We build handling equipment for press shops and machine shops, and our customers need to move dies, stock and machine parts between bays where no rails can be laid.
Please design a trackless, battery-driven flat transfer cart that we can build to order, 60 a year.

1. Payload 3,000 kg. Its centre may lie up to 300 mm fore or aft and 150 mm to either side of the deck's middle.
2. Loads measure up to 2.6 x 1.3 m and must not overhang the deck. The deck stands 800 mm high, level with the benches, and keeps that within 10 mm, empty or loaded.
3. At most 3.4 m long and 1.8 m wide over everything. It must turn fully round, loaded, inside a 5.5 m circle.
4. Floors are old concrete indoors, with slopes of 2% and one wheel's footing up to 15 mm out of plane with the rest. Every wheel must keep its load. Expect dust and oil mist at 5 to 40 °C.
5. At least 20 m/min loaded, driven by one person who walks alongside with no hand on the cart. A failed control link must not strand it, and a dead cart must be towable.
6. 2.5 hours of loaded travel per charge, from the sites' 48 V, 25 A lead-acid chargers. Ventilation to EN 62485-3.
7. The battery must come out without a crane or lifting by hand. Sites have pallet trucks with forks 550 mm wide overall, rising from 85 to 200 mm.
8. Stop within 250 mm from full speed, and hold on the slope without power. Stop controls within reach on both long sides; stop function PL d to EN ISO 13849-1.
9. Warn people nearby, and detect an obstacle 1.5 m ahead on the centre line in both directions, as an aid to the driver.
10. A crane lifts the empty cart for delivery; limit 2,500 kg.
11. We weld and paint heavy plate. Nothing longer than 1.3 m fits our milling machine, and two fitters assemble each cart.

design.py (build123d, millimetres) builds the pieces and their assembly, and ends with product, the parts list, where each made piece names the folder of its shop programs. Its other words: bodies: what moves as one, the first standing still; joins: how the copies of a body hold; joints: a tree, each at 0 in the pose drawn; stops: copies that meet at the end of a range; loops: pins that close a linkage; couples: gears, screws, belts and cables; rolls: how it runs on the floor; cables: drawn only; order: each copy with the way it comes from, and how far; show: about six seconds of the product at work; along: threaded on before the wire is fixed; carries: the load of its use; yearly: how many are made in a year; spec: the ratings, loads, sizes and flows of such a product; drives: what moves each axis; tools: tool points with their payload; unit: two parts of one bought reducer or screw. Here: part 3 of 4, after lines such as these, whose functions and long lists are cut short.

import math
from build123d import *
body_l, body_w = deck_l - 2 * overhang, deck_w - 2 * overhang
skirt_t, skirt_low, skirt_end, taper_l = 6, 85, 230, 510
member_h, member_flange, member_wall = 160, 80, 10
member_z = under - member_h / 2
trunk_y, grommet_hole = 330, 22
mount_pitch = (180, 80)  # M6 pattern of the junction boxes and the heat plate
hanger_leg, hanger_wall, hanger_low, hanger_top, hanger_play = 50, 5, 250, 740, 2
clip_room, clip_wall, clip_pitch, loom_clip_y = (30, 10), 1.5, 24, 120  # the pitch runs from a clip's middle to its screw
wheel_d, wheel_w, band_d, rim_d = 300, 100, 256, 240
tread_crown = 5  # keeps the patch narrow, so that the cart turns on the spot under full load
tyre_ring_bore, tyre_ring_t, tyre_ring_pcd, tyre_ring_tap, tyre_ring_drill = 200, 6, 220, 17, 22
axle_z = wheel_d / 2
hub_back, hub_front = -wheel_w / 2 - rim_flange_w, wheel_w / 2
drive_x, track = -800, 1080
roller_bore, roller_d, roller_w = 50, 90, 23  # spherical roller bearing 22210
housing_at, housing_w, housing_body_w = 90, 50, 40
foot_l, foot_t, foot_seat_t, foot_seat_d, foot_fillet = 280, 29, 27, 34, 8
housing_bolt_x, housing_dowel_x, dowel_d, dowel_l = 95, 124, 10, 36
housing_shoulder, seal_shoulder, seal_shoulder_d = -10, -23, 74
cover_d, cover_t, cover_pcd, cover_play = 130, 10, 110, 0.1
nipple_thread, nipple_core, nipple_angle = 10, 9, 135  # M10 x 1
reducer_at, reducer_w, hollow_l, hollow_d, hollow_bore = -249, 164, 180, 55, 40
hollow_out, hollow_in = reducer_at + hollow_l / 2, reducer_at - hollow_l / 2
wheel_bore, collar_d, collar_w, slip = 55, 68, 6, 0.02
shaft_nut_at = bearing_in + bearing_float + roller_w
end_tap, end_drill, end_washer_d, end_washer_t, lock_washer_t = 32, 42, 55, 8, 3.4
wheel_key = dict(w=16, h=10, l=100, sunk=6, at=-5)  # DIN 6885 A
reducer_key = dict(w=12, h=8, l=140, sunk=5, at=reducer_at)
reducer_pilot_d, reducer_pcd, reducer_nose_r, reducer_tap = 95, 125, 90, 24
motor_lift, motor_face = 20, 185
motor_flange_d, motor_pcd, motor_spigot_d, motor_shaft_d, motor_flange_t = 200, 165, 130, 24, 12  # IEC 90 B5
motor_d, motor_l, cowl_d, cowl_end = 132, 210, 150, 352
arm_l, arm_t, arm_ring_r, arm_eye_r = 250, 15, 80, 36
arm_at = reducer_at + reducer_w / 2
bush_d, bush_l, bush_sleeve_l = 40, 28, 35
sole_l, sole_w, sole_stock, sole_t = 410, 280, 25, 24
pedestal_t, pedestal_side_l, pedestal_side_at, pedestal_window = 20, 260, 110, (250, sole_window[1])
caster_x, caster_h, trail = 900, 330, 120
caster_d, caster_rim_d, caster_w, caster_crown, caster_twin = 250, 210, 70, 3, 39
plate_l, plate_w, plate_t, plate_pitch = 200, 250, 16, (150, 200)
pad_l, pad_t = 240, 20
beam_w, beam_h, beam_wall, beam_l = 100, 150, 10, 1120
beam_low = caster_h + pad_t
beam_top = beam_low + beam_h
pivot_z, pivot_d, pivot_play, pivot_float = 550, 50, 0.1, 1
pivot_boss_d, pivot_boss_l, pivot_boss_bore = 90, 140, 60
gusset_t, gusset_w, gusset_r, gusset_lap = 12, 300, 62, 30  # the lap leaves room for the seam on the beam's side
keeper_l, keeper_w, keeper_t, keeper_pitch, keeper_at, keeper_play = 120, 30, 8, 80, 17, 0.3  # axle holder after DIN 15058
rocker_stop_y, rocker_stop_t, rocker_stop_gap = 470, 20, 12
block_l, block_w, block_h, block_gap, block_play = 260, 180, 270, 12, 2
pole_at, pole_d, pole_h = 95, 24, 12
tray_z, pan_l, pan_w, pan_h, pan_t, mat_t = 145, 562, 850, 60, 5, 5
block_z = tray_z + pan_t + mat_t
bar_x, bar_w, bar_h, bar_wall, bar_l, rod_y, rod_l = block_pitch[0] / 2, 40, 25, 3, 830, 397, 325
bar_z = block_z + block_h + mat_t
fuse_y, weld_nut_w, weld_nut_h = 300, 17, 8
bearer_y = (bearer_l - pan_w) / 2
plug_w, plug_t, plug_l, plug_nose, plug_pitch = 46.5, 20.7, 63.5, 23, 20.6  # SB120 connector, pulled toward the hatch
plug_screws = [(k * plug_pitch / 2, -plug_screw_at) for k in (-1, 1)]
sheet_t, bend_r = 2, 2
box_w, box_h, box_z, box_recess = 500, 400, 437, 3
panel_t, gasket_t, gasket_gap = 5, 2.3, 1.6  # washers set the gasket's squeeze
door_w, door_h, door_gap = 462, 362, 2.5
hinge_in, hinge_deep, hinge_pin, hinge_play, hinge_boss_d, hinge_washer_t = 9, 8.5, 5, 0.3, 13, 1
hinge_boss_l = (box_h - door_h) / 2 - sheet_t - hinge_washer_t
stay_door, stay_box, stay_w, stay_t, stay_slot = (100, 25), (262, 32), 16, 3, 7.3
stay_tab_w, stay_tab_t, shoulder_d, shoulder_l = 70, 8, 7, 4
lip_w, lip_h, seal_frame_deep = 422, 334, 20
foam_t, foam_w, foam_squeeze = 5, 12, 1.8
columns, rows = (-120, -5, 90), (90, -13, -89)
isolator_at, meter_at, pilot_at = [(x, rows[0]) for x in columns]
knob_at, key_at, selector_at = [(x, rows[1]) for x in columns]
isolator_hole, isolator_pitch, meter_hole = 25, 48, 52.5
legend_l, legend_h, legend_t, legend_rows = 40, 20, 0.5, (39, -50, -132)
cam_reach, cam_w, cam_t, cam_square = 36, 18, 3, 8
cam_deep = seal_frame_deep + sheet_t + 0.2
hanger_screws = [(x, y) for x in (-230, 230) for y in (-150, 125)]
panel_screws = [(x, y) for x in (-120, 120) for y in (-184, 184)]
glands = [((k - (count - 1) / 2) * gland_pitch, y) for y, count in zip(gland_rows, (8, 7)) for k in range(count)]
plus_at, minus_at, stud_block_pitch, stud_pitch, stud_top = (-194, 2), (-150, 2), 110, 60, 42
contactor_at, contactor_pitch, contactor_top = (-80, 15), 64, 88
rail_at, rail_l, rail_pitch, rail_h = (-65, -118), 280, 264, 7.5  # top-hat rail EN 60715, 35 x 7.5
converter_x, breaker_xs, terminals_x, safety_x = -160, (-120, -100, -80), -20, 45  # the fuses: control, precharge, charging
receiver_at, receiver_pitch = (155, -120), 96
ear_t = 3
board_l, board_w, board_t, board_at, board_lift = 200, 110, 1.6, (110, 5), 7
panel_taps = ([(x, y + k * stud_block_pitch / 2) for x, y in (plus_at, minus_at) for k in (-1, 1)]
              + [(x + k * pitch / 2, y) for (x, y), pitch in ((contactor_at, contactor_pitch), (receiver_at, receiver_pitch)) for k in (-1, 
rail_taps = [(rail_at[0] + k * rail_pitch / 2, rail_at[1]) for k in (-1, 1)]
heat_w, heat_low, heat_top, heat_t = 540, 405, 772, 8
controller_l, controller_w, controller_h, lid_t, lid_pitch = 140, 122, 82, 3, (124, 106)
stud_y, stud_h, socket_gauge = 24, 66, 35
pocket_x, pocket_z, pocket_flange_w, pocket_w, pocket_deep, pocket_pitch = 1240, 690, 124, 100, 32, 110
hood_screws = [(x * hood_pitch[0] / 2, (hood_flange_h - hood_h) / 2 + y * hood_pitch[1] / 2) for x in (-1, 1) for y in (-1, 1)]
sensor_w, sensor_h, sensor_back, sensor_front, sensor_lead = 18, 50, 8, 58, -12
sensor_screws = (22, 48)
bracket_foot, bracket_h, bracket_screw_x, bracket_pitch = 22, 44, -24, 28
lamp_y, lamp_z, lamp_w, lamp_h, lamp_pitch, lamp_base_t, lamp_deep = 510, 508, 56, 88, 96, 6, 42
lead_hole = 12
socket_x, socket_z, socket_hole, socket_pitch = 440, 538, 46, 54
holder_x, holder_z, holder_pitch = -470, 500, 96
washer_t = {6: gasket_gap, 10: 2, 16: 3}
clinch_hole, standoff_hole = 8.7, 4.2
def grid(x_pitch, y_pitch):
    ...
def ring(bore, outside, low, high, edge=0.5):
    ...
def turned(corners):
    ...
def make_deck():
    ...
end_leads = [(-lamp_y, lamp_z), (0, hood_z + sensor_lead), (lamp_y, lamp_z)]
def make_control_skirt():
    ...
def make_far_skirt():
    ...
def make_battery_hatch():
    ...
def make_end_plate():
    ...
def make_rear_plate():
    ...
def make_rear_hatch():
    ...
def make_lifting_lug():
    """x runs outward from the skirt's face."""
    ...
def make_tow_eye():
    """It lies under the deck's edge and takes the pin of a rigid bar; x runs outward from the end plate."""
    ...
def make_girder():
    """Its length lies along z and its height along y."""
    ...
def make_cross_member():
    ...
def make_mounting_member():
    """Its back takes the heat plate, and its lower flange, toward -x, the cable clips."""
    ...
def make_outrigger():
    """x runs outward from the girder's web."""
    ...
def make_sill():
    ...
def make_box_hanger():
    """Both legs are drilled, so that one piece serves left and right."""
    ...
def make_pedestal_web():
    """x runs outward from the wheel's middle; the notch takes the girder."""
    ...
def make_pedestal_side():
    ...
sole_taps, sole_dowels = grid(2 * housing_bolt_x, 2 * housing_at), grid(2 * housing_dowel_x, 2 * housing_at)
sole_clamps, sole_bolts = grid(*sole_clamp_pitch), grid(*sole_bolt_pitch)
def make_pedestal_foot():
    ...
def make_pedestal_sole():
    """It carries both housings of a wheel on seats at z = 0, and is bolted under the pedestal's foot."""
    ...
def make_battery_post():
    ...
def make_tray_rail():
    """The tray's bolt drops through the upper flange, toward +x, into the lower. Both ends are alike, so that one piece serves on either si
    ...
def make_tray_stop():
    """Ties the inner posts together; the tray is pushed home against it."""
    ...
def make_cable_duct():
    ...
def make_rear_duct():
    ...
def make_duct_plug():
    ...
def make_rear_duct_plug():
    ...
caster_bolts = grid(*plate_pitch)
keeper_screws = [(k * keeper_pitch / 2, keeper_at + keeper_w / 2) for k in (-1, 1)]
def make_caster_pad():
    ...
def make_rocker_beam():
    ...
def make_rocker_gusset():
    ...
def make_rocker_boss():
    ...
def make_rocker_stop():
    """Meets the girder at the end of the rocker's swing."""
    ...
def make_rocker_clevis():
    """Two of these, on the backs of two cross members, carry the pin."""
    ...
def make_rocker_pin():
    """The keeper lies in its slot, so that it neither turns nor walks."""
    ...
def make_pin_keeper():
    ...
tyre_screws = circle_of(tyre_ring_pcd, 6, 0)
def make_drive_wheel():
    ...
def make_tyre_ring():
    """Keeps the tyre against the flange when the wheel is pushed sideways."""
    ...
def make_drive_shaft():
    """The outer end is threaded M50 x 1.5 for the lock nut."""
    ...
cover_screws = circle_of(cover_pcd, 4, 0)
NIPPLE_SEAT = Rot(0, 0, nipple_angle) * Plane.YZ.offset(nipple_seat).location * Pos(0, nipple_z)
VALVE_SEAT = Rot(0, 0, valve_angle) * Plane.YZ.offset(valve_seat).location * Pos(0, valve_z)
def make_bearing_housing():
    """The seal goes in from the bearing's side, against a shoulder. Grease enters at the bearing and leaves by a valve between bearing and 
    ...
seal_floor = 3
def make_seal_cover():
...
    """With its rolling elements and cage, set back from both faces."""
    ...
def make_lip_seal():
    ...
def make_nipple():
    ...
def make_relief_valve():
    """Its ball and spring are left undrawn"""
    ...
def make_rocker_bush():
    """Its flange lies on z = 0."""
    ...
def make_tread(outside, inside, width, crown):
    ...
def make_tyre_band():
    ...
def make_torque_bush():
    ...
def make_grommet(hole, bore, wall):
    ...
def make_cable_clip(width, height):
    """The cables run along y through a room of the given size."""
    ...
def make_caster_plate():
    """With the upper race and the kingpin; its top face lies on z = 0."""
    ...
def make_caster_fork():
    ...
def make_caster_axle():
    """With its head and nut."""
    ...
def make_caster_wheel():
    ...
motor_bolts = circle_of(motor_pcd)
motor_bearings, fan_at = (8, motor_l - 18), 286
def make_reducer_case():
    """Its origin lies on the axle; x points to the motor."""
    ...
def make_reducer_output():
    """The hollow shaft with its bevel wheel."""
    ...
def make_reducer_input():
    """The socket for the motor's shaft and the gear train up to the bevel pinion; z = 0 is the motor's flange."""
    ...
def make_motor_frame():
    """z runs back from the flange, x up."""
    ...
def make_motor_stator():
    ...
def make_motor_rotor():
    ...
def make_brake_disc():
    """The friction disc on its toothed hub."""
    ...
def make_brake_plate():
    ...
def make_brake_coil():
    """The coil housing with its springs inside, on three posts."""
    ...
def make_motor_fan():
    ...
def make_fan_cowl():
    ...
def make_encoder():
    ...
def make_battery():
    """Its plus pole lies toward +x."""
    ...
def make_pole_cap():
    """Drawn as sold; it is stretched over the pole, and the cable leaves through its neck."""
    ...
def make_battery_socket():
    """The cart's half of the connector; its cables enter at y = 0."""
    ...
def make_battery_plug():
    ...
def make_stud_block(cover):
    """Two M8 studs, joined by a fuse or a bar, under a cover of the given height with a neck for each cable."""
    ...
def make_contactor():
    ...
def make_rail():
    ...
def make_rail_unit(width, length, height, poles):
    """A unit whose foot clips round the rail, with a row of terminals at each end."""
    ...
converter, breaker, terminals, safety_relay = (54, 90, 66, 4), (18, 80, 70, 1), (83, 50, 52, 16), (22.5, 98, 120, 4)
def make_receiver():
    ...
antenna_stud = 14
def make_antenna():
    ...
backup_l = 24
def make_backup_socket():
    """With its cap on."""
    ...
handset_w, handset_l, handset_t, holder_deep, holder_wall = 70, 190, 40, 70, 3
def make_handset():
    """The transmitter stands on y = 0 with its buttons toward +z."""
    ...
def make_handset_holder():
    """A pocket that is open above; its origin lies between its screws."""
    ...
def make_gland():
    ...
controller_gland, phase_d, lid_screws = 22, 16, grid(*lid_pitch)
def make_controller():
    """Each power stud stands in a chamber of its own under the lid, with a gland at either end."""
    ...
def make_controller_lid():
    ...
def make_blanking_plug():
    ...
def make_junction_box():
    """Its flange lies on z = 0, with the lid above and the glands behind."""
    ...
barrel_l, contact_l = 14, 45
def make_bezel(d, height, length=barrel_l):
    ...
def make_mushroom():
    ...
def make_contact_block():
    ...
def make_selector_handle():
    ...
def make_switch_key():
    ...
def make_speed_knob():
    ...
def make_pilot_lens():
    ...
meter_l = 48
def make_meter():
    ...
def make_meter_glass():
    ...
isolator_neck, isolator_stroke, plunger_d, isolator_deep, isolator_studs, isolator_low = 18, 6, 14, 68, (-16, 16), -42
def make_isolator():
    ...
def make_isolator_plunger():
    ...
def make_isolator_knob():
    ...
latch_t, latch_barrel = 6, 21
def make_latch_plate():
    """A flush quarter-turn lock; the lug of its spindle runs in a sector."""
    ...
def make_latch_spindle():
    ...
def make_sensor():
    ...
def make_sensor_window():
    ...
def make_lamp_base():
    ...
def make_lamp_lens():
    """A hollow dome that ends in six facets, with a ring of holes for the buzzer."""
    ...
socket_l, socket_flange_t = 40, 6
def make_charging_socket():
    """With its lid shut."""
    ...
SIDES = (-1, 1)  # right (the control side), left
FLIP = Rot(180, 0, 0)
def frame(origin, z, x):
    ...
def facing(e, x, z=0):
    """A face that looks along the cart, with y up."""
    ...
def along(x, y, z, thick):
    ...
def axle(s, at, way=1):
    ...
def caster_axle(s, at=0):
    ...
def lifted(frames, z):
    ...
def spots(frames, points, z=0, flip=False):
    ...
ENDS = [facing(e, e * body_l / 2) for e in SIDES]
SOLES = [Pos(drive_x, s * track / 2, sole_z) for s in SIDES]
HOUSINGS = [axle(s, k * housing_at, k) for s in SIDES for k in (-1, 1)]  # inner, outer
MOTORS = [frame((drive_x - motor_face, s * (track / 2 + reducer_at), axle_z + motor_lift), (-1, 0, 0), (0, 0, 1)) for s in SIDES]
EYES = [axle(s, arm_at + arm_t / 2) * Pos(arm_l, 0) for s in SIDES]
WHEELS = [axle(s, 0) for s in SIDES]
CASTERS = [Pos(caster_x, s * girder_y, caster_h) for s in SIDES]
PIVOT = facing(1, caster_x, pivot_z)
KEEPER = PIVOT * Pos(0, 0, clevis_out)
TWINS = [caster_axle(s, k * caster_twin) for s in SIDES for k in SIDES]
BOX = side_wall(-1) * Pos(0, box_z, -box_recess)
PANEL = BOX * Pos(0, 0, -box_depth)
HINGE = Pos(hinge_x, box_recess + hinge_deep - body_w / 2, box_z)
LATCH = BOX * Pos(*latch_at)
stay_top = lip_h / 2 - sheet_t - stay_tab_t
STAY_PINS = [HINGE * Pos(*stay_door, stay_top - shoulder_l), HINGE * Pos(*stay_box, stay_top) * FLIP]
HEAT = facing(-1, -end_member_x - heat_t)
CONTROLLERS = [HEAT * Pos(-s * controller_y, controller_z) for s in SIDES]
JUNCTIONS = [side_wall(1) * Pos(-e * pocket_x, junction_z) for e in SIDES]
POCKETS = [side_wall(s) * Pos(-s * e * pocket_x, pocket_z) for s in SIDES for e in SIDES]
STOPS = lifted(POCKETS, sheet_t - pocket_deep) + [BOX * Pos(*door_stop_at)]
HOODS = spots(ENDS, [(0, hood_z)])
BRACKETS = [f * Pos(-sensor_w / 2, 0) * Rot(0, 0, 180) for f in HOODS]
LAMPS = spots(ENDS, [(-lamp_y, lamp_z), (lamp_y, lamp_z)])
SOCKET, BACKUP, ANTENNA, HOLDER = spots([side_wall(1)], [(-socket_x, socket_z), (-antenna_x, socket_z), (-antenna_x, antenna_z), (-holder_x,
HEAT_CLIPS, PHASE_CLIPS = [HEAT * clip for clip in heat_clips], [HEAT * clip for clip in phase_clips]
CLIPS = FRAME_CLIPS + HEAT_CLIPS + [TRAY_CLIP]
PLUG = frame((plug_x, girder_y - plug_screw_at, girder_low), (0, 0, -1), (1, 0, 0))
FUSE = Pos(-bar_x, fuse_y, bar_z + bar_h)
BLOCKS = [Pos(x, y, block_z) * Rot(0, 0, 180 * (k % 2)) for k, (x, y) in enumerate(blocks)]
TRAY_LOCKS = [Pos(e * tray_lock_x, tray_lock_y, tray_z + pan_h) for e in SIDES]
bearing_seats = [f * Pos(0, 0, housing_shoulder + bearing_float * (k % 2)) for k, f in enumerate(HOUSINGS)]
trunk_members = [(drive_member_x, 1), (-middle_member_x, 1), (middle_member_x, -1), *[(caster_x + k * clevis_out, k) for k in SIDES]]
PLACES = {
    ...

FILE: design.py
    **dict.fromkeys(("Drive shaft", "Drive wheel", "Tyre tread", "Tyre band"), WHEELS),
    "Tyre ring": lifted(WHEELS, hub_front),
    "Tyre screw": spots(WHEELS, tyre_screws, hub_front + tyre_ring_t),
    "Wheel key": [axle(s, wheel_key["at"]) * Pos(wheel_bore / 2 - wheel_key["sunk"], 0) for s in SIDES],
    "Reducer key": [axle(s, reducer_at) * Pos(hollow_bore / 2 - reducer_key["sunk"], 0) for s in SIDES],
    "Wheel spacer": [axle(s, hub_front) for s in SIDES],
    "Reducer spacer": [axle(s, hollow_out) for s in SIDES],
    "Bearing housing": HOUSINGS,
    **dict.fromkeys(("Roller bearing inner", "Roller bearing outer"), bearing_seats),
    "Housing seal": lifted(HOUSINGS, seal_shoulder),
    "Seal cover": lifted(HOUSINGS[::2], housing_w / 2),
    "Cover seal": [f * FLIP for f in lifted(HOUSINGS[::2], housing_w / 2 + seal_floor)],
    "Blind cover": lifted(HOUSINGS[1::2], housing_w / 2),
    "Cover screw": spots(HOUSINGS, cover_screws, housing_w / 2 + cover_t),
    "Housing nipple": [f * NIPPLE_SEAT for f in HOUSINGS],
    "Relief valve": [f * VALVE_SEAT for f in HOUSINGS],
    "Shaft nut": [axle(s, shaft_nut_at) for s in SIDES],
    "Pedestal sole": SOLES,
    "Sole washer": spots(SOLES, sole_bolts, 0, True),
    "Sole bolt": spots(SOLES, sole_bolts, -washer_t[16], True),
    "Sole nut": spots(SOLES, sole_bolts, sole_t + pedestal_t),
    "Housing dowel": spots(SOLES, sole_dowels, -dowel_l / 2),
    "Housing washer": spots(SOLES, sole_taps, -foot_seat_t, True),
    "Housing bolt": spots(SOLES, sole_taps, -foot_seat_t - washer_t[16], True),
    "Reducer case": [Pos(drive_x, s * (track / 2 + reducer_at), axle_z) * Rot(0, 0, 180) for s in SIDES],
    "Reducer output": [axle(s, reducer_at) for s in SIDES],
    **dict.fromkeys(("Reducer input", "Motor frame", "Motor stator", "Motor rotor", "Fan cowl", "Encoder"), MOTORS),
    "Motor fan": lifted(MOTORS, fan_at),
    **dict.fromkeys(("Motor bearing inner", "Motor bearing outer"), [f * Pos(0, 0, z) for f in MOTORS for z in motor_bearings]),
    **dict.fromkeys(("Brake disc", "Brake plate", "Brake coil"), lifted(MOTORS, motor_l)),
    "Motor screw": spots(MOTORS, motor_bolts, motor_flange_t),
    "End washer": [axle(s, hollow_in, -1) for s in SIDES],
    "Lock washer": [axle(s, hollow_in - end_washer_t, -1) for s in SIDES],
    "End bolt": [axle(s, hollow_in - end_washer_t - lock_washer_t, -1) for s in SIDES],
    "Torque arm": [axle(s, arm_at) for s in SIDES],
    "Arm screw": spots([axle(s, arm_at) for s in SIDES], arm_screws, arm_t),
    "Torque bush": EYES,
    "Anchor spacer": lifted(EYES, bush_sleeve_l / 2),
    "Anchor washer": spots(EYES, [(0, 0)], -bush_sleeve_l / 2, True),
    "Anchor bolt": spots(EYES, [(0, 0)], -bush_sleeve_l / 2 - washer_t[16], True),

    "Rocker beam": [frame((caster_x, 0, beam_low + beam_h / 2), (0, -1, 0), (1, 0, 0))],
    "Rocker gusset": [PIVOT * Pos(0, 0, z) for z in (-beam_w / 2 - gusset_t, beam_w / 2)],
    "Rocker stop": [along(caster_x, s * rocker_stop_y, beam_top, rocker_stop_t) for s in SIDES],
    **dict.fromkeys(("Rocker boss", "Rocker pin"), [PIVOT]),
    "Rocker bush": [facing(e, caster_x + e * pivot_boss_l / 2, pivot_z) for e in SIDES],
    "Pin keeper": [KEEPER],
    "Keeper screw": spots([KEEPER], keeper_screws, keeper_t),
    **dict.fromkeys(("Caster pad", "Caster plate", "Caster fork"), CASTERS),
    "Caster axle": [caster_axle(s) for s in SIDES],
    **dict.fromkeys(("Caster wheel", "Caster tread"), TWINS),
    "Caster washer": spots(CASTERS, caster_bolts, pad_t),
    "Caster bolt": spots(CASTERS, caster_bolts, pad_t + washer_t[16]),
    "Caster nut": spots(CASTERS, caster_bolts, -plate_t, True),

    "Tray pan": [Pos(0, 0, tray_z)],
    "Tray bearer": [frame((e * pan_l / 2, bearer_y, tray_z + pan_h), (0, e, 0), (e, 0, 0)) for e in SIDES],
    "Weld nut": spots([Pos()], rods, tray_z + pan_t),
    "Tray washer": TRAY_LOCKS,
    "Tray bolt": lifted(TRAY_LOCKS, washer_t[10]),
    "Battery mat": [Pos(0, 0, tray_z + pan_t)],
    "Battery grid": [Pos(0, 0, block_z)],
    "Battery": BLOCKS,
    "Pole cap": spots(BLOCKS, [(-pole_at, 0), (pole_at, 0)], block_h),
    **dict.fromkeys(("Battery socket", "Battery plug"), [PLUG]),
    "Plug screw": spots([PLUG], plug_screws, plug_t),
    "Clamp pad": [Pos(e * bar_x, 0, bar_z - mat_t) for e in SIDES],
    "Clamp bar": [frame((e * bar_x, 0, bar_z + bar_h / 2), (0, -1, 0), (1, 0, 0)) for e in SIDES],
    "Tie rod": spots([Pos()], rods, tray_z + 2 + rod_l),
    "Rod foot nut": spots([Pos()], rods, tray_z + pan_t + weld_nut_h),
    "Rod washer": spots([Pos()], rods, bar_z + bar_h),
    "Rod nut": spots([Pos()], rods, bar_z + bar_h + washer_t[10]),
    "Main fuse": [FUSE],
    "Fuse screw": spots([FUSE], [(0, y - fuse_y) for y in fuse_taps], ear_t),

    "Box shell": lifted([PANEL], gasket_gap),
    "Box cap": [Pos(0, box_recess + sheet_t - body_w / 2, box_z + z) for z in (-box_h / 2, shell_h / 2)],
    "Hinge boss": lifted([HINGE], -shell_h / 2) + lifted([HINGE], shell_h / 2 - hinge_boss_l),
    "Box front": lifted([BOX], -sheet_t),
    "Seal frame": lifted([BOX], -seal_frame_deep - sheet_t),
    "Seal lip": [BOX * Rot(0, 0, turn) * Pos(-lip_w / 2, -lip_h / 2, -seal_frame_deep) for turn in (0, 180)],
    "Clinch nut": spots([PANEL], hanger_screws + panel_screws, gasket_gap + sheet_t),
    "Door": [BOX * FLIP],
    "Door seal": lifted([BOX], -sheet_t - foam_t),
    "Hinge washer": lifted([HINGE], -door_h / 2 - hinge_washer_t),
    "Hinge pin": [HINGE * turn * Pos(0, 0, -box_h / 2) for turn in (Pos(), FLIP)],
    "Stay tab": [HINGE * Pos(*stay_door, stay_top - shoulder_l - stay_tab_t), HINGE * Pos(*stay_box, stay_top)],
    "Stay screw": STAY_PINS,
    "Door stay": [STAY_PINS[0] * Pos(0, 0, (shoulder_l - stay_t) / 2) * Rot(0, 0, math.degrees(math.atan2(stay_shut.Y, stay_shut.X)))],
    "Legend plate": spots([BOX], [(x, y) for y in legend_rows[:2] for x in columns] + [(columns[1], legend_rows[2])]),
    **dict.fromkeys(("Latch plate", "Latch spindle"), [LATCH]),
    "Latch nut": lifted([LATCH], -sheet_t - 5),
    "Latch cam": lifted([LATCH], -cam_deep - cam_t),
    "Cam screw": spots([LATCH], [(0, 0)], -cam_deep - cam_t, True),
    **dict.fromkeys(("Isolator", "Isolator plunger"), spots([BOX], [isolator_at])),
    "Isolator knob": spots([BOX], [isolator_at], isolator_neck + isolator_stroke),
    "Isolator screw": spots([BOX * Pos(*isolator_at)], [(k * isolator_pitch / 2, 0) for k in SIDES]),
    **dict.fromkeys(("Battery meter", "Meter glass"), spots([BOX], [meter_at])),
    "Meter nut": spots([BOX], [meter_at], -sheet_t - 8),
    **dict.fromkeys(("Pilot lamp", "Pilot lens"), spots([BOX], [pilot_at])),
    **dict.fromkeys(("Speed pot", "Speed knob"), spots([BOX], [knob_at])),
    "Panel nut": spots([BOX], [pilot_at, knob_at], -sheet_t - 7),
    **dict.fromkeys(("Key switch", "Switch key"), spots([BOX], [key_at])),
    **dict.fromkeys(("Selector", "Selector handle"), spots([BOX], [selector_at])),
    "Switch contact": spots([BOX], [key_at, selector_at], -sheet_t),
    **dict.fromkeys(("Stop button", "Stop mushroom"), STOPS),
    "Stop contact": lifted(STOPS, -sheet_t),
    "Back panel": lifted([PANEL], -panel_t),
    "Panel gasket": [PANEL],
    "Gasket washer": spots([PANEL], hanger_screws + panel_screws),
    "Panel screw": spots([PANEL], panel_screws, -panel_t, True),
    "Box screw": spots([PANEL], hanger_screws, -panel_t - hanger_wall, True),
    "Gland": spots([PANEL], glands, -panel_t, True),
    "Gland nut": spots([PANEL], glands),
    "Plus bar": spots([PANEL], [plus_at]),
    "Minus bar": spots([PANEL], [minus_at]),
    "Contactor": spots([PANEL], [contactor_at]),
    "Receiver": spots([PANEL], [receiver_at]),
    "Unit screw": spots([PANEL], panel_taps, ear_t),
    "Mounting rail": spots([PANEL], [rail_at]),
    "Rail screw": spots([PANEL], rail_taps, 1),
    "Converter": spots([PANEL], [(converter_x, rail_at[1])]),
    "Breaker": spots([PANEL], [(x, rail_at[1]) for x in breaker_xs]),
    "Terminal row": spots([PANEL], [(terminals_x, rail_at[1])]),
    "Safety relay": spots([PANEL], [(safety_x, rail_at[1])]),
    "Standoff": spots([PANEL], standoffs, -panel_t),
    "Control board": spots([PANEL], [board_at], board_lift),
    "Board screw": spots([PANEL], standoffs, board_lift + board_t),

    "Heat plate": lifted([HEAT], -heat_t),
    "Heat plate screw": spots([HEAT], heat_screws),
    "Motor controller": CONTROLLERS,
    "Controller screw": spots([HEAT], controller_taps, ear_t),
    "Controller lid": lifted(CONTROLLERS, controller_h),
    "Lid screw": spots(CONTROLLERS, lid_screws, controller_h + lid_t),
    "Blanking plug": [CONTROLLERS[1] * Pos(-controller_l / 2 - controller_gland, k * stud_y, stud_h) * Rot(0, -90, 0) for k in SIDES],
    "Junction box": JUNCTIONS,
    "Junction screw": spots(JUNCTIONS, grid(*mount_pitch), ear_t),
    "Trunk grommet": [frame((x, -trunk_y, member_z), (-flange, 0, 0), (0, 1, 0)) for x, flange in trunk_members],
    "Lead grommet": spots(ENDS, end_leads, -skirt_t, True),
    "Cable clip": CLIPS,
    "Motor cable clip": PHASE_CLIPS,
    "Clip screw": spots(CLIPS + PHASE_CLIPS, [(clip_pitch, 0)], 2),
    "Pocket flange": POCKETS,
    "Pocket cup": lifted(POCKETS, -pocket_deep),
    "Pocket screw": spots(POCKETS, grid(pocket_pitch, pocket_pitch), sheet_t),
    **dict.fromkeys(("Sensor hood", "Sensor", "Sensor window"), HOODS),
    "Hood screw": spots(HOODS, hood_screws, sheet_t),
    "Sensor bracket": BRACKETS,
    "Bracket screw": spots(BRACKETS, [(bracket_gauge, k * bracket_pitch / 2) for k in SIDES], sheet_t),
    "Sensor screw": spots([f * Plane.YZ.location for f in BRACKETS], [(0, z) for z in sensor_screws], sheet_t),
    **dict.fromkeys(("Lamp base", "Lamp lens"), LAMPS),
    "Lamp screw": spots(LAMPS, [(0, k * lamp_pitch / 2) for k in SIDES], lamp_base_t),
    "Charging socket": [SOCKET],
    "Socket screw": spots([SOCKET], grid(socket_pitch, socket_pitch), socket_flange_t),
    "Antenna": [ANTENNA],
    "Antenna nut": spots([ANTENNA], [(0, 0)], -skirt_t, True),
    "Backup socket": [BACKUP],
    "Backup nut": spots([BACKUP], [(0, 0)], -skirt_t, True),
    "Handset holder": [HOLDER],
    "Holder screw": spots([HOLDER], [(k * holder_pitch / 2, 0) for k in SIDES], ear_t),
    "Handset": spots([HOLDER], [(0, holder_wall - holder_deep / 2)], holder_wall),
}


def placed(name, piece):
    return [place * piece for place in PLACES[name]]


if __name__ == "__main__":
    assembly = Compound(children=[
        *placed("Deck", make_deck()),  # Deck
        *placed("Girder", make_girder()),  # Girder
        *placed("Cross member", make_cross_member()),  # Cross member
        *placed("Mounting member", make_mounting_member()),  # Mounting member
        *placed("Cable duct", make_cable_duct()),  # Cable duct
        *placed("Rear duct", make_rear_duct()),  # Rear duct
        *placed("Duct plug", make_duct_plug()),  # Duct plug
        *placed("Rear duct plug", make_rear_duct_plug()),  # Rear duct plug
        *placed("Outrigger", make_outrigger()),  # Outrigger
        *placed("Control skirt", make_control_skirt()),  # Control skirt
        *placed("Far skirt", make_far_skirt()),  # Far skirt
        *placed("End plate", make_end_plate()),  # End plate
        *placed("Rear plate", make_rear_plate()),  # Rear plate
        *placed("Lifting lug", make_lifting_lug()),  # Lifting lug
        *placed("Tow eye", make_tow_eye()),  # Tow eye
        *placed("Sill", make_sill()),  # Sill
        *placed("Box hanger", make_box_hanger()),  # Box hanger
        *placed("Pedestal web", make_pedestal_web()),  # Pedestal web
        *placed("Pedestal side", make_pedestal_side()),  # Pedestal side
        *placed("Pedestal foot", make_pedestal_foot()),  # Pedestal foot
        *placed("Rocker clevis", make_rocker_clevis()),  # Rocker clevis
        *placed("Battery post", make_battery_post()),  # Battery post
        *placed("Tray rail", make_tray_rail()),  # Tray rail
        *placed("Tray stop", make_tray_stop()),  # Tray stop
        *placed("Battery hatch", make_battery_hatch()),  # Battery hatch
        *placed("Rear hatch", make_rear_hatch()),  # Rear hatch
        *placed("Hatch screw", make_button_screw(6, 10)),  # Hatch screw
        *placed("Drive shaft", make_drive_shaft()),  # Drive shaft
        *placed("Drive wheel", make_drive_wheel()),  # Drive wheel
        *placed("Tyre tread", make_tread(wheel_d, band_d, wheel_w, tread_crown)),  # Tyre tread
        *placed("Tyre band", make_tyre_band()),  # Tyre band
        *placed("Tyre ring", make_tyre_ring()),  # Tyre ring
        *placed("Tyre screw", make_button_screw(8, 20)),  # Tyre screw
        *placed("Wheel key", make_key(wheel_key)),  # Wheel key
        *placed("Reducer key", make_key(reducer_key)),  # Reducer key
        *placed("Wheel spacer", make_wheel_spacer()),  # Wheel spacer
        *placed("Reducer spacer", make_reducer_spacer()),  # Reducer spacer
        *placed("Bearing housing", make_bearing_housing()),  # Bearing housing
        *placed("Roller bearing inner", make_inner_ring(roller_bore, 60, roller_w)),  # Roller bearing inner
        *placed("Roller bearing outer", make_outer_ring(60, 79, roller_d, roller_w)),  # Roller bearing outer
        *placed("Housing seal", make_lip_seal()),  # Housing seal
        *placed("Seal cover", make_seal_cover()),  # Seal cover
        *placed("Cover seal", make_lip_seal()),  # Cover seal
        *placed("Blind cover", make_blind_cover()),  # Blind cover
        *placed("Cover screw", make_cap_screw(8, 25)),  # Cover screw
        *placed("Housing nipple", make_nipple()),  # Housing nipple
        *placed("Relief valve", make_relief_valve()),  # Relief valve
        *placed("Shaft nut", make_shaft_nut()),  # Shaft nut
        *placed("Pedestal sole", make_pedestal_sole()),  # Pedestal sole
        *placed("Sole washer", make_washer(16)),  # Sole washer
        *placed("Sole bolt", make_hex_bolt(16, 70)),  # Sole bolt
        *placed("Sole nut", make_plain_nut(16)),  # Sole nut
        *placed("Housing dowel", make_rod(dowel_d, 0, dowel_l, 1)),  # Housing dowel
        *placed("Housing washer", make_washer(16)),  # Housing washer
        *placed("Housing bolt", make_hex_bolt(16, 50)),  # Housing bolt
        *placed("Reducer case", make_reducer_case()),  # Reducer case
        *placed("Reducer output", make_reducer_output()),  # Reducer output
        *placed("Reducer input", make_reducer_input()),  # Reducer input

        *placed("Motor frame", make_motor_frame()),  # Motor frame
        *placed("Motor stator", make_motor_stator()),  # Motor stator
        *placed("Motor rotor", make_motor_rotor()),  # Motor rotor
        *placed("Motor fan", make_motor_fan()),  # Motor fan
        *placed("Fan cowl", make_fan_cowl()),  # Fan cowl
        *placed("Encoder", make_encoder()),  # Encoder
        *placed("Motor bearing inner", make_inner_ring(25, 33, 15)),  # Motor bearing inner
        *placed("Motor bearing outer", make_outer_ring(33, 44, 52, 15)),  # Motor bearing outer
        *placed("Brake disc", make_brake_disc()),  # Brake disc
        *placed("Brake plate", make_brake_plate()),  # Brake plate
        *placed("Brake coil", make_brake_coil()),  # Brake coil
        *placed("Motor screw", make_cap_screw(10, 25)),  # Motor screw
        *placed("End washer", make_end_washer()),  # End washer
        *placed("Lock washer", turned(ring(17, 25.4, 0, lock_washer_t, 0.2))),  # Lock washer
        *placed("End bolt", make_hex_bolt(16, 40)),  # End bolt
        *placed("Torque arm", make_torque_arm()),  # Torque arm
        *placed("Arm screw", make_cap_screw(12, 35)),  # Arm screw
        *placed("Torque bush", make_torque_bush()),  # Torque bush
        *placed("Anchor spacer", make_anchor_spacer()),  # Anchor spacer
        *placed("Anchor washer", make_washer(16)),  # Anchor washer
        *placed("Anchor bolt", make_hex_bolt(16, 70)),  # Anchor bolt
        *placed("Rocker beam", make_rocker_beam()),  # Rocker beam
        *placed("Rocker gusset", make_rocker_gusset()),  # Rocker gusset
        *placed("Rocker stop", make_rocker_stop()),  # Rocker stop
        *placed("Rocker boss", make_rocker_boss()),  # Rocker boss
        *placed("Rocker bush", make_rocker_bush()),  # Rocker bush
        *placed("Rocker pin", make_rocker_pin()),  # Rocker pin
        *placed("Pin keeper", make_pin_keeper()),  # Pin keeper
        *placed("Keeper screw", make_hex_bolt(10, 25)),  # Keeper screw
        *placed("Caster pad", make_caster_pad()),  # Caster pad
        *placed("Caster plate", make_caster_plate()),  # Caster plate
        *placed("Caster fork", make_caster_fork()),  # Caster fork
        *placed("Caster axle", make_caster_axle()),  # Caster axle
        *placed("Caster wheel", make_caster_wheel()),  # Caster wheel
        *placed("Caster tread", make_tread(caster_d, caster_rim_d, caster_w, caster_crown)),  # Caster tread
        *placed("Caster washer", make_washer(16)),  # Caster washer
        *placed("Caster bolt", make_hex_bolt(16, 60)),  # Caster bolt
        *placed("Caster nut", make_plain_nut(16)),  # Caster nut
        *placed("Tray pan", make_tray_pan()),  # Tray pan
        *placed("Tray bearer", make_tray_bearer()),  # Tray bearer
        *placed("Weld nut", make_weld_nut()),  # Weld nut
        *placed("Tray washer", make_washer(10)),  # Tray washer
        *placed("Tray bolt", make_cap_screw(10, 20)),  # Tray bolt
        *placed("Battery mat", make_battery_mat()),  # Battery mat
        *placed("Battery grid", make_battery_grid()),  # Battery grid
        *placed("Battery", make_battery()),  # Battery
        *placed("Pole cap", make_pole_cap()),  # Pole cap
        *placed("Battery socket", make_battery_socket()),  # Battery socket
        *placed("Battery plug", make_battery_plug()),  # Battery plug
        *placed("Plug screw", make_cap_screw(4, 30)),  # Plug screw
        *placed("Clamp pad", make_clamp_pad()),  # Clamp pad
        *placed("Clamp bar", make_clamp_bar()),  # Clamp bar
        *placed("Tie rod", make_rod(10, -rod_l, 0, 0.6)),  # Tie rod
        *placed("Rod foot nut", make_plain_nut(10)),  # Rod foot nut
        *placed("Rod washer", make_washer(10)),  # Rod washer
        *placed("Rod nut", make_lock_nut()),  # Rod nut
        *placed("Main fuse", make_stud_block(38)),  # Main fuse
        *placed("Fuse screw", make_pan_screw(5, 8)),  # Fuse screw
        *placed("Box shell", make_box_shell()),  # Box shell
        *placed("Box cap", make_box_cap()),  # Box cap
        *placed("Hinge boss", make_hinge_boss()),  # Hinge boss
        *placed("Box front", make_box_front()),  # Box front
        *placed("Seal frame", make_seal_frame()),  # Seal frame
        *placed("Seal lip", make_seal_lip()),  # Seal lip
        *placed("Clinch nut", turned([(6, -0.9), (clinch_hole, -0.9), (clinch_hole, 0), (11, 0), (11, 4), (6, 4)])),  # Clinch nut
        *placed("Door", make_door()),  # Door
        *placed("Door seal", make_door_seal()),  # Door seal
        *placed("Hinge washer", turned(ring(5.3, 10, 0, hinge_washer_t, 0.1))),  # Hinge washer
        *placed("Hinge pin", make_rod(hinge_pin, 0, 24, 0.5)),  # Hinge pin
        *placed("Stay tab", make_stay_tab()),  # Stay tab
        *placed("Stay screw", make_shoulder_screw()),  # Stay screw
        *placed("Door stay", make_door_stay()),  # Door stay
        *placed("Legend plate", make_legend_plate()),  # Legend plate
        *placed("Latch plate", make_latch_plate()),  # Latch plate
        *placed("Latch spindle", make_latch_spindle()),  # Latch spindle
        *placed("Latch nut", hexagon(21, 0, 5, 19)),  # Latch nut
        *placed("Latch cam", make_latch_cam()),  # Latch cam
        *placed("Cam screw", make_pan_screw(5, 8)),  # Cam screw
        *placed("Isolator", make_isolator()),  # Isolator
        *placed("Isolator plunger", make_isolator_plunger()),  # Isolator plunger
        *placed("Isolator knob", make_isolator_knob()),  # Isolator knob
        *placed("Isolator screw", make_pan_screw(5, 12)),  # Isolator screw
        *placed("Battery meter", make_meter()),  # Battery meter
        *placed("Meter glass", make_meter_glass()),  # Meter glass
        *placed("Meter nut", turned(ring(52, 62, 0, 8))),  # Meter nut
        *placed("Pilot lamp", make_bezel(30, 6, contact_l)),  # Pilot lamp
        *placed("Pilot lens", make_pilot_lens()),  # Pilot lens
        *placed("Speed pot", make_bezel(40, 5, contact_l)),  # Speed pot
        *placed("Speed knob", make_speed_knob()),  # Speed knob
        *placed("Panel nut", hexagon(27, 0, 7, 22)),  # Panel nut
        *placed("Key switch", make_bezel(30, 12)),  # Key switch
        *placed("Switch key", make_switch_key()),  # Switch key
        *placed("Selector", make_bezel(30, 10)),  # Selector
        *placed("Selector handle", make_selector_handle()),  # Selector handle
        *placed("Switch contact", make_contact_block()),  # Switch contact
        *placed("Stop button", make_bezel(30, 12)),  # Stop button
        *placed("Stop mushroom", make_mushroom()),  # Stop mushroom
        *placed("Stop contact", make_contact_block()),  # Stop contact
        *placed("Back panel", make_back_panel()),  # Back panel
        *placed("Panel gasket", make_panel_gasket()),  # Panel gasket
        *placed("Gasket washer", make_washer(6)),  # Gasket washer
        *placed("Panel screw", make_button_screw(6, 12)),  # Panel screw
        *placed("Box screw", make_cap_screw(6, 20)),  # Box screw
        *placed("Gland", make_gland()),  # Gland
        *placed("Gland nut", hexagon(25, 0, 5, 20)),  # Gland nut
        *placed("Plus bar", make_stud_block(36)),  # Plus bar
        *placed("Minus bar", make_stud_block(36)),  # Minus bar
        *placed("Contactor", make_contactor()),  # Contactor
        *placed("Receiver", make_receiver()),  # Receiver
        *placed("Unit screw", make_pan_screw(5, 8)),  # Unit screw
        *placed("Mounting rail", make_rail()),  # Mounting rail
        *placed("Rail screw", make_pan_screw(5, 6)),  # Rail screw
        *placed("Converter", make_rail_unit(*converter)),  # Converter
        *placed("Breaker", make_rail_unit(*breaker)),  # Breaker
        *placed("Terminal row", make_rail_unit(*terminals)),  # Terminal row
        *placed("Safety relay", make_rail_unit(*safety_relay)),  # Safety relay
        *placed("Standoff", turned(ring(3, standoff_hole, 0, panel_t + board_lift, 0.05))),  # Standoff
        *placed("Control board", make_control_board()),  # Control board
        *placed("Board screw", make_pan_screw(3, 6)),  # Board screw
        *placed("Heat plate", make_heat_plate()),  # Heat plate
        *placed("Heat plate screw", make_cap_screw(6, 16)),  # Heat plate screw
        *placed("Motor controller", make_controller()),  # Motor controller
        *placed("Controller screw", make_pan_screw(5, 10)),  # Controller screw
        *placed("Controller lid", make_controller_lid()),  # Controller lid
        *placed("Lid screw", make_pan_screw(4, 10)),  # Lid screw
        *placed("Blanking plug", make_blanking_plug()),  # Blanking plug
        *placed("Junction box", make_junction_box()),  # Junction box
        *placed("Junction screw", make_button_screw(6, 10)),  # Junction screw
        *placed("Trunk grommet", make_grommet(grommet_hole, 12, member_wall)),  # Trunk grommet
        *placed("Lead grommet", make_grommet(lead_hole, 6.4, skirt_t)),  # Lead grommet
        *placed("Cable clip", make_cable_clip(*clip_room)),  # Cable clip
        *placed("Motor cable clip", make_cable_clip(phase_d, phase_d)),  # Motor cable clip
        *placed("Clip screw", make_pan_screw(5, 8)),  # Clip screw
        *placed("Pocket flange", make_pocket_flange()),  # Pocket flange
        *placed("Pocket cup", make_pocket_cup()),  # Pocket cup
        *placed("Pocket screw", make_pan_screw(4, 8)),  # Pocket screw
        *placed("Sensor hood", make_sensor_hood()),  # Sensor hood
        *placed("Sensor", make_sensor()),  # Sensor
        *placed("Sensor window", make_sensor_window()),  # Sensor window
        *placed("Hood screw", make_pan_screw(4, 8)),  # Hood screw
        *placed("Sensor bracket", make_sensor_bracket()),  # Sensor bracket
        *placed("Bracket screw", make_pan_screw(4, 8)),  # Bracket screw
        *placed("Sensor screw", make_pan_screw(4, 10)),  # Sensor screw
        *placed("Lamp base", make_lamp_base()),  # Lamp base
        *placed("Lamp lens", make_lamp_lens()),  # Lamp lens
        *placed("Lamp screw", make_pan_screw(4, 12)),  # Lamp screw
        *placed("Charging socket", make_charging_socket()),  # Charging socket
        *placed("Socket screw", make_pan_screw(4, 12)),  # Socket screw
        *placed("Antenna", make_antenna()),  # Antenna
        *placed("Antenna nut", hexagon(16, 0, 4, 12)),  # Antenna nut
        *placed("Backup socket", make_backup_socket()),  # Backup socket
        *placed("Backup nut", hexagon(25, 0, 5, 20)),  # Backup nut
        *placed("Handset holder", make_handset_holder()),  # Handset holder
        *placed("Holder screw", make_pan_screw(4, 8)),  # Holder screw
        *placed("Handset", make_handset()),  # Handset
    ])


# ================================================================ pieces
YELLOW, GREY, BLUE, BLACK = "#f59d00 paint", "#b8bcbe paint", "#1c46a0 paint", "#26282a paint"
# 42CrMo4 is bought quenched and tempered.
S235, S355, DC01, C45, CRMO = "mild steel S235", "structural steel S355", "steel DC01", "steel C45", "alloy steel 42CrMo4"


def made(material, finish, *names):
    return {name: {"folder": name.lower().replace(" ", "_"), "material": material, "finish": finish} for name in names}


def standard(size, *names):
    return {name: {"bought": size} for name in names}


def bought(what, material, finish, grams, *threads):
    return {"bought": what, "material": material, "finish": finish, "grams": grams, **({"threads": list(threads)} if threads else {})}


def thread(male, d, pitch, start, end):
    start, end = [p if isinstance(p, tuple) else (0, 0, p) for p in (start, end)]
    return {"male": male, "d": d, "pitch": pitch, "from": start, "to": end}


REDUCER = "helical-bevel reducer 57:1, 820 N m, hollow shaft 40, IEC 90 B5 input, oil filled"
MOTOR = "brushless brake motor 48 V 1.5 kW 1500 rpm IP54, IEC 90 B5, spring-applied brake 24 V 30 W 15 N m with lockable hand release and its switch, Hall sensors and 1024-line encoder"
TYRE = "press-on tyre 300 x 100 - 240, crowned polyurethane 93 Shore A on a steel band, 2500 kg"
CASTER = "twin-wheel swivel caster 250 x 70, crowned polyurethane 93 Shore A on iron, 3200 kg, lead 120, height 330, holes 150 x 200"
ROLLER = "spherical roller bearing 22210"
STOP, LOCK, LAMP = "emergency stop button 22 mm, mushroom 40, latching", "flush quarter-turn cabinet lock", "LED strobe lamp with buzzer 24 V 2 W"
METER, PILOT, POT = "battery meter 48 V 0.5 W, 52 mm", "LED pilot lamp 24 V 0.4 W, 22 mm", "potentiometer 10 k with knob, 22 mm"
KEY, SELECTOR, SENSOR = "key switch 22 mm, off - on - start, springing back from start", "selector switch 22 mm, two positions", "photoelectric sensor 24 V 1 W, diffuse, 2 m"
ISOLATOR, BAR = "battery isolator switch 80 V 125 A, push to break, latching", "covered two-stud terminal bar 150 A"
M22, LONG_M22, CONTACT = thread(True, 22, 1, 0, -barrel_l), thread(True, 22, 1, 0, -contact_l), thread(False, 22, 1, 0, -barrel_l)

pieces = {
    **made(S235, YELLOW, "Girder", "Cross member", "Mounting member", "Outrigger", "Control skirt", "Far skirt", "End plate", "Rear plate", "Sill",
           "Box hanger", "Pedestal web", "Pedestal side", "Pedestal foot", "Rocker clevis", "Battery post", "Tray rail", "Tray stop", "Cable duct", "Rear duct",
           "Battery hatch", "Rear hatch", "Rocker beam", "Rocker gusset", "Rocker boss", "Rocker stop", "Caster pad"),
    **made(S355, YELLOW, "Deck", "Lifting lug", "Tow eye"),
    **made(S355, BLACK, "Torque arm"),
    **made("ductile iron", "#b02418 paint", "Drive wheel"),
    **made("ductile iron", "#2f5f8f paint", "Bearing housing"),
    **made(CRMO, "blackened steel", "Drive shaft", "Rocker pin"),
    **made(C45, "blackened steel", "Seal cover", "Blind cover", "Wheel spacer", "Reducer spacer", "End washer", "Anchor spacer"),
    **made(S235, "zinc steel", "Tyre ring", "Pin keeper", "Door stay", "Back panel"),
    **made(S235, BLACK, "Pedestal sole", "Tray pan", "Tray bearer", "Clamp bar"),
    **made("rubber EPDM", "black rubber", "Battery mat", "Battery grid", "Clamp pad", "Duct plug", "Rear duct plug"),
    **made(DC01, GREY, "Box shell", "Box cap", "Box front", "Seal frame", "Seal lip", "Door"),
    **made(S235, GREY, "Hinge boss", "Stay tab"),
    **made("foam", "black foam", "Door seal", "Panel gasket"),
    **made("aluminium 5052-H32", "aluminium", "Heat plate"),
    **made("aluminium 5052-H32", "#77797c paint", "Legend plate"),
    **made("FR4", "green plastic", "Control board"),
    **made(DC01, BLUE, "Pocket cup", "Pocket flange", "Sensor hood"),
    **made(DC01, "zinc steel", "Sensor bracket"),

    **standard("ISO4017 M16x40", "End bolt"), **standard("ISO4017 M16x50", "Housing bolt"), **standard("ISO4017 M16x60", "Caster bolt"),
    **standard("ISO4017 M16x70", "Anchor bolt", "Sole bolt"), **standard("ISO4017 M10x25", "Keeper screw"), **standard("ISO4762 M10x20", "Tray bolt"),
    **standard("ISO4762 M12x35", "Arm screw"), **standard("ISO4762 M10x25", "Motor screw"), **standard("ISO4762 M8x25", "Cover screw"),
    **standard("ISO7380 M8x20", "Tyre screw"), **standard("ISO7380 M6x10", "Hatch screw", "Junction screw"),
    **standard("ISO4762 M6x20", "Box screw"), **standard("ISO7089 M6", "Gasket washer"),
    **standard("ISO4762 M6x16", "Heat plate screw"), **standard("ISO7380 M6x12", "Panel screw"),
    **standard("ISO7045 M5x10", "Controller screw"), **standard("ISO7045 M5x8", "Clip screw", "Cam screw", "Unit screw", "Fuse screw"),
    **standard("ISO7045 M5x12", "Isolator screw"), **standard("ISO7045 M4x10", "Sensor screw", "Lid screw"), **standard("ISO4762 M4x30", "Plug screw"),
    **standard("ISO7045 M5x6", "Rail screw"), **standard("ISO7045 M4x12", "Lamp screw", "Socket screw"),
    **standard("ISO7045 M4x8", "Pocket screw", "Hood screw", "Bracket screw", "Holder screw"), **standard("ISO7045 M3x6", "Board screw"),
    **standard("ISO4032 M16", "Sole nut", "Caster nut"), **standard("ISO4032 M10", "Rod foot nut"),
    **standard("ISO7040 M10", "Rod nut"), **standard(f"ROD M10x{rod_l}", "Tie rod"),
    **standard("ISO7089 M16", "Housing washer", "Sole washer", "Anchor washer", "Caster washer"),
    **standard("ISO7089 M10", "Rod washer", "Tray washer"), **standard("NYLON M5", "Hinge washer"), **standard("CLINCH M6", "Clinch nut"),
    **standard("ISO2338 10x36", "Housing dowel"), **standard("ISO2338 5x24", "Hinge pin"), **standard("STANDOFF M3x12", "Standoff"),

    "Tyre tread": bought(TYRE, "polyurethane", "#c9c08a plastic", 2250),
    "Tyre band": bought(TYRE, "steel", "steel", 4850),
    "Wheel key": bought("parallel key DIN 6885 A 16 x 10 x 100", "steel", "steel", 121),
    "Reducer key": bought("parallel key DIN 6885 A 12 x 8 x 140", "steel", "steel", 103),
    "Roller bearing inner": bought(ROLLER, "steel", "steel", 160),
    "Roller bearing outer": bought(ROLLER, "steel", "steel", 440),
    "Caster plate": bought(CASTER, "steel", BLACK, 8800),
    "Caster fork": bought(CASTER, "steel", BLACK, 13600),
    "Caster axle": bought(CASTER, "steel", "zinc steel", 1800),
    "Caster wheel": bought(CASTER, "cast iron", "#b02418 paint", 8200),
    "Caster tread": bought(CASTER, "polyurethane", "#c9c08a plastic", 1100),
    "Rocker bush": bought("flanged plain bush 50 x 60 x 50, bronze with graphite plugs", "phosphor bronze", "bronze", 410),
    "Weld nut": bought("square weld nut DIN 928 M10", "steel", BLACK, 13, thread(False, 10, 1.5, 0, weld_nut_h)),
    **dict.fromkeys(("Housing seal", "Cover seal"), bought("shaft lip seal DIN 3760 A 60 x 80 x 8", "rubber NBR", "black rubber", 25)),
    "Lock washer": bought("wedge-locking washer pair DIN 25201 for M16", "steel", "zinc steel", 7),
    "Housing nipple": bought("grease nipple DIN 71412 A M10 x 1", "steel", "zinc steel", 7, thread(True, nipple_thread, 1, 0, -5.5)),
    "Relief valve": bought("grease relief valve M6, opens at 0.3 bar", "steel", "zinc steel", 4, thread(True, 6, 1, 0, -5.5)),
    "Shaft nut": bought("self-locking shaft nut GUK M50 x 1.5, with nylon insert", "steel", "zinc steel", 160, thread(False, roller_bore, 1.5, 0, 14)),
    "Torque bush": bought("rubber-metal bush 16 x 40 x 28 / 35, steel sleeves", "steel", "blackened steel", 150),
    "Reducer case": bought(REDUCER, "cast iron", "#4a6478 paint", 27000,
                           *[thread(False, 12, 1.75, (x, k * reducer_w / 2, y), (x, k * (reducer_w / 2 - reducer_tap), y)) for x, y in arm_screws for k in SIDES],
                           *[thread(False, 10, 1.5, (motor_face, y, motor_lift + x), (motor_face - 14, y, motor_lift + x)) for x, y in motor_bolts]),
    "Reducer output": bought(REDUCER, "steel", "steel", 3800),
    "Reducer input": bought(REDUCER, "steel", "steel", 1500),
    "Motor frame": bought(MOTOR, "aluminium", "#4a6478 paint", 5500),
    "Motor stator": bought(MOTOR, "steel", "copper", 7000),
    "Motor rotor": bought(MOTOR, "steel", "steel", 4300),
    "Motor bearing inner": bought(MOTOR, "steel", "steel", 40),
    "Motor bearing outer": bought(MOTOR, "steel", "steel", 90),
    "Brake disc": bought(MOTOR, "steel", "#4a3b32 plastic", 300),
    "Brake plate": bought(MOTOR, "steel", "steel", 700),
    "Brake coil": bought(MOTOR, "steel", "zinc steel", 2200),
    "Motor fan": bought(MOTOR, "PA6", "#1d2a44 plastic", 80),
    "Fan cowl": bought(MOTOR, "steel", "#4a6478 paint", 950),
    "Encoder": bought(MOTOR, "aluminium", "black plastic", 200),
    "Battery": bought("sealed lead-acid traction battery 6 V 180 Ah", "ABS", "#3a3d42 plastic", 32500),
    "Pole cap": bought("insulating boot for a 24 mm battery pole", "rubber EPDM", "black rubber", 6),
    "Battery socket": bought("two-pole connector SB120, 120 A, fixed half, with cable clamp", "PC V0", "#2f62b0 plastic", 90),
    "Battery plug": bought("two-pole connector SB120, 120 A, free half, with cable clamp", "PC V0", "#2f62b0 plastic", 90),
    "Stay screw": bought("shoulder screw DIN 923 M5 x 4", "steel", "zinc steel", 4, thread(True, 5, 0.8, 0, -7)),
    "Latch plate": bought(LOCK, "zinc", "chrome", 95, thread(True, 19, 1, 0, -latch_barrel)),
    "Latch spindle": bought(LOCK, "zinc", "steel", 22, thread(False, 5, 0.8, 0.2 - cam_deep - cam_t, 9 - cam_deep)),
    "Latch cam": bought("cam for a quarter-turn lock, 8 mm square, reach 36, with ramps", "steel", "zinc steel", 15),
    "Latch nut": bought("thin nut M19 x 1", "steel", "zinc steel", 5, thread(False, 19, 1, 0, 5)),
    "Isolator": bought(ISOLATOR, "PA6-GF30 V0", "black plastic", 420,
                       *[thread(False, 5, 0.8, (k * isolator_pitch / 2, 0, -sheet_t), (k * isolator_pitch / 2, 0, -sheet_t - 12)) for k in SIDES]),
    "Isolator plunger": bought(ISOLATOR, "steel", "steel", 30, thread(True, 8, 1.25, isolator_neck + isolator_stroke, isolator_neck + isolator_stroke + 15)),
    "Isolator knob": bought("mushroom knob 60, M8 brass insert", "PA6", "#c4161c plastic", 45, thread(False, 8, 1.25, 0, 17)),
    "Battery meter": bought(METER, "ABS", "black plastic", 80, thread(True, 52, 1.5, 0, -meter_l)),
    "Meter glass": bought(METER, "glass", "#4b4f52 plastic", 7),
    "Meter nut": bought("ring nut M52 x 1.5", "PA6", "black plastic", 8, thread(False, 52, 1.5, 0, 8)),
    "Pilot lamp": bought(PILOT, "PA6", "black plastic", 18, LONG_M22),
    "Pilot lens": bought(PILOT, "PC", "#12d68a plastic", 4),
    "Speed pot": bought(POT, "PA6", "black plastic", 30, LONG_M22),
    "Speed knob": bought(POT, "ABS", "black plastic", 12),
    "Panel nut": bought("thin nut M22 x 1", "PA6", "black plastic", 2, thread(False, 22, 1, 0, 7)),
    "Key switch": bought(KEY, "zinc", "chrome", 60, M22),
    "Switch key": bought(KEY, "PA6", "black plastic", 10),
    "Selector": bought(SELECTOR, "zinc", "chrome", 45, M22),
    "Selector handle": bought(SELECTOR, "PA6", "black plastic", 5),
    "Switch contact": bought("contact block, two normally open, 60 V 6 A DC, with collar", "PA6", "#2c4a38 plastic", 28, CONTACT),
    "Stop button": bought(STOP, "zinc", "chrome", 45, M22),
    "Stop mushroom": bought(STOP, "PA6", "#d01f1a plastic", 15),
    "Stop contact": bought("sealed contact block IP67, two normally closed, 24 V 6 A, with collar", "PA6", "black plastic", 28, CONTACT),
    "Gland": bought("cable gland M20 x 1.5 for 5 to 10 mm, with its sealing ring", "PA6", "black plastic", 11, thread(True, 20, 1.5, 0, -10)),
    **dict.fromkeys(("Gland nut", "Backup nut"), bought("gland lock nut M20 x 1.5", "PA6", "black plastic", 2, thread(False, 20, 1.5, 0, 5))),
    "Antenna": bought("low-profile antenna 433 MHz for a metal panel, M12 mount", "ABS", "black plastic", 110, thread(True, 12, 1, 0, -antenna_stud)),
    "Antenna nut": bought("thin nut M12 x 1", "brass", "brass", 4, thread(False, 12, 1, 0, 4)),
    "Main fuse": bought("fuse 100 A 80 V in its covered holder", "PA6-GF30 V0", "black plastic", 190),
    "Plus bar": bought(BAR, "PA6-GF30 V0", "#c4161c plastic", 170),
    "Minus bar": bought(BAR, "PA6-GF30 V0", "black plastic", 170),
    "Contactor": bought("DC contactor 80 V 125 A, coil 24 V 10 W, with a normally closed mirror contact", "PA6-GF30 V0", "#55585c plastic", 420),
    "Receiver": bought("radio remote receiver 24 V 3 W, 6 channels, with two monitored stop contacts and an input for the handset's cable", "ABS", "#e0b020 plastic", 180),
    "Handset": bought("cordless hand transmitter 433 MHz, six hold-to-run keys and a stop key, sold with a plug-in back-up cable", "ABS", "#e0b020 plastic", 380),
    "Handset holder": bought("wall pocket for the hand transmitter", "ABS", "black plastic", 70),
    "Backup socket": bought("panel socket IP67, 7 poles, M20 mount, with cap", "PA6", "black plastic", 22, thread(True, 20, 1.5, 0, -backup_l)),
    "Mounting rail": bought("top-hat rail EN 60715 35 x 7.5", "steel", "zinc steel", 80),
    "Converter": bought("DC converter 48 V to 24 V 120 W, common minus, cuts out under 42 V, with rail clip", "aluminium", "aluminium", 420),
    "Breaker": bought("fuse switch 80 V with rail clip (6 A control, 2 A precharge, 32 A charge)", "PA6 V0", "white plastic", 110),
    "Terminal row": bought("terminal block, 16 ways, 32 A, with rail clip", "PA6 V0", "#8d9196 plastic", 150),
    "Safety relay": bought("safety relay 24 V 2.5 W, PL e, two channels with cross-fault detection, monitored start, three force-guided contacts 6 A, with rail clip",
                           "PA6 V0", "#e0b020 plastic", 190),
    "Motor controller": bought("brushless motor controller 48 V, 50 A, 100 A peak, IP65, with isolated 24 V logic supply, safe torque off, speed loop, speed output and a 5 A ready relay",
                               "aluminium", "#202326 paint", 1700, *[thread(False, 4, 0.7, (x, y, controller_h), (x, y, controller_h - 10)) for x, y in lid_screws]),
    "Controller lid": bought("terminal cover of the motor controller, with its seal", "PA6-GF30 V0", "black plastic", 65),
    "Blanking plug": bought("blanking plug for a 10 mm gland", "rubber EPDM", "black rubber", 2),
    "Junction box": bought("flush junction box IP65 with screwed lid, terminal strip and six glands", "aluminium", "#c9ccce paint", 700),
    "Trunk grommet": bought("push-in grommet 22 x 12", "rubber EPDM", "black rubber", 4),
    "Lead grommet": bought("push-in grommet 12 x 6", "rubber EPDM", "black rubber", 1),
    "Cable clip": bought("cable clip 30 x 10 with M5 ear", "PA6", "black plastic", 3),
    "Motor cable clip": bought("cable clip 16 mm with M5 ear", "PA6", "black plastic", 3),
    "Sensor": bought(SENSOR, "ABS", "black plastic", 70, *[thread(False, 4, 0.7, (-sensor_w / 2, 0, z), (sensor_w / 2, 0, z)) for z in sensor_screws]),
    "Sensor window": bought(SENSOR, "acrylic", "#8a6f66 plastic", 1),
    "Lamp base": bought(LAMP, "ABS", "#d8dadc plastic", 55),
    "Lamp lens": bought(LAMP, "PC", "#b00d10 plastic", 45),
    "Charging socket": bought("charging socket 60 V 32 A, touch-proof, with spring lid and a pilot contact that the plug opens", "PA6", "black plastic", 140),
}


# ================================================================ copies, bodies and joins
def every(*names):
    return [f"{name}-{k + 1}" for name in names for k in range(len(PLACES[name]))]


def of(k, *names, among=2):
    """The copies that belong to the k-th of several like units."""
    return [copy for name in names for copy in every(name)[k * len(PLACES[name]) // among:(k + 1) * len(PLACES[name]) // among]]


def each(kind, these, those):
    return [[a, b, kind] for a in these for b in those]


def pairs(kind, these, those):
    """Each of these with its own among those, which may be fewer."""
    return [[a, those[k * len(those) // len(these)], kind] for k, a in enumerate(these)]


HANDS = ("right", "left")
TWIN_NAMES = [f"{hand} caster wheel {n}" for hand in HANDS for n in (1, 2)]
DOOR_FITTINGS = ("Door", "Door seal", "Legend plate", "Latch plate", "Latch nut", "Isolator", "Isolator screw", "Battery meter", "Meter glass",
                 "Meter nut", "Pilot lamp", "Pilot lens", "Speed pot", "Speed knob", "Panel nut", "Key switch", "Switch key", "Selector", "Selector handle", "Switch contact")
RAIL_UNITS = ("Converter", "Breaker", "Terminal row", "Safety relay")
STOP_PARTS = ("Stop button", "Stop mushroom", "Stop contact")
MOTOR_FIXED = ("Motor frame", "Motor stator", "Motor bearing outer", "Brake plate", "Brake coil", "Fan cowl", "Encoder")
MOTOR_TURNING = ("Motor rotor", "Motor bearing inner", "Brake disc", "Motor fan")

bodies = {
    "frame": ["Deck-1"],
    "door": every(*DOOR_FITTINGS) + of(4, *STOP_PARTS, among=5) + of(0, "Stay tab", "Stay screw"),
    "stay": ["Door stay-1"],
    "latch": every("Latch spindle", "Latch cam", "Cam screw"),
    "isolator knob": every("Isolator plunger", "Isolator knob"),
    "rocker": every("Rocker beam", "Rocker gusset", "Rocker boss", "Rocker bush", "Rocker stop", "Caster pad", "Caster plate", "Caster washer", "Caster bolt", "Caster nut"),
}
for k, hand in enumerate(HANDS):
    bodies[f"{hand} wheel"] = of(k, "Drive shaft", "Drive wheel", "Tyre band", "Tyre tread", "Tyre ring", "Tyre screw", "Wheel key", "Reducer key", "Wheel spacer",
                                 "Reducer spacer", "Roller bearing inner", "Shaft nut", "Reducer output", "End washer", "Lock washer", "End bolt")
    bodies[f"{hand} rotor"] = of(k, "Reducer input", *MOTOR_TURNING)
    bodies[f"{hand} fork"] = of(k, "Caster fork", "Caster axle")
for k, name in enumerate(TWIN_NAMES):
    bodies[name] = of(k, "Caster wheel", "Caster tread", among=4)

# The screws of wheels, drives, rocker, casters, tray and door go in with a medium thread locker, which is not listed
skirts, girders, members = ["Control skirt-1", "Far skirt-1"], every("Girder"), every("Cross member", "Mounting member")
end_plates = every("Rear plate", "End plate")
joins = [
    # MAG fillet welds
    *each("weld", girders + members + skirts + end_plates + every("Outrigger", "Pedestal web", "Tow eye"), ["Deck-1"]),
    *each("weld", members + end_plates, girders),
    *each("weld", end_plates, skirts),
    *pairs("weld", every("Tow eye"), end_plates),
    *each("weld", ["Rear duct-1"], ["Mounting member-1", "Cross member-1", "Cross member-2"]), ["Cable duct-1", "Cross member-3", "weld"],
    *[join for name in ("Outrigger", "Lifting lug") for host in (girders, skirts) for join in pairs("weld", every(name), host)],
    *pairs("weld", every("Pedestal web"), girders),
    *[join for name in ("Pedestal web", "Pedestal side") for join in pairs("weld", every(name), every("Pedestal foot"))],
    *[join for k in (0, 1) for join in each("weld", of(k, "Pedestal web"), of(k, "Pedestal side"))],
    *pairs("weld", every("Battery post"), girders * 2), *pairs("weld", every("Battery post"), every("Tray rail")),
    *each("weld", every("Tray stop"), every("Battery post")[::2]), *pairs("weld", every("Rocker clevis"), ["Cross member-4", "Cross member-5"]),
    *each("weld", every("Caster pad", "Rocker gusset", "Rocker stop"), ["Rocker beam-1"]), *each("weld", every("Rocker gusset"), ["Rocker boss-1"]),
    *each("weld", every("Box hanger"), girders[:1]), ["Sill-1", skirts[0], "weld"],
    *each("weld", every("Tray bearer", "Weld nut"), ["Tray pan-1"]),
    # TIG seams in the sheet
    *each("weld", every("Box cap", "Box front", "Seal frame"), ["Box shell-1"]),
    *each("weld", every("Box cap"), every("Box front", "Seal frame")),
    *each("weld", every("Seal lip"), ["Seal frame-1"]), *pairs("weld", every("Hinge boss"), every("Box cap")),
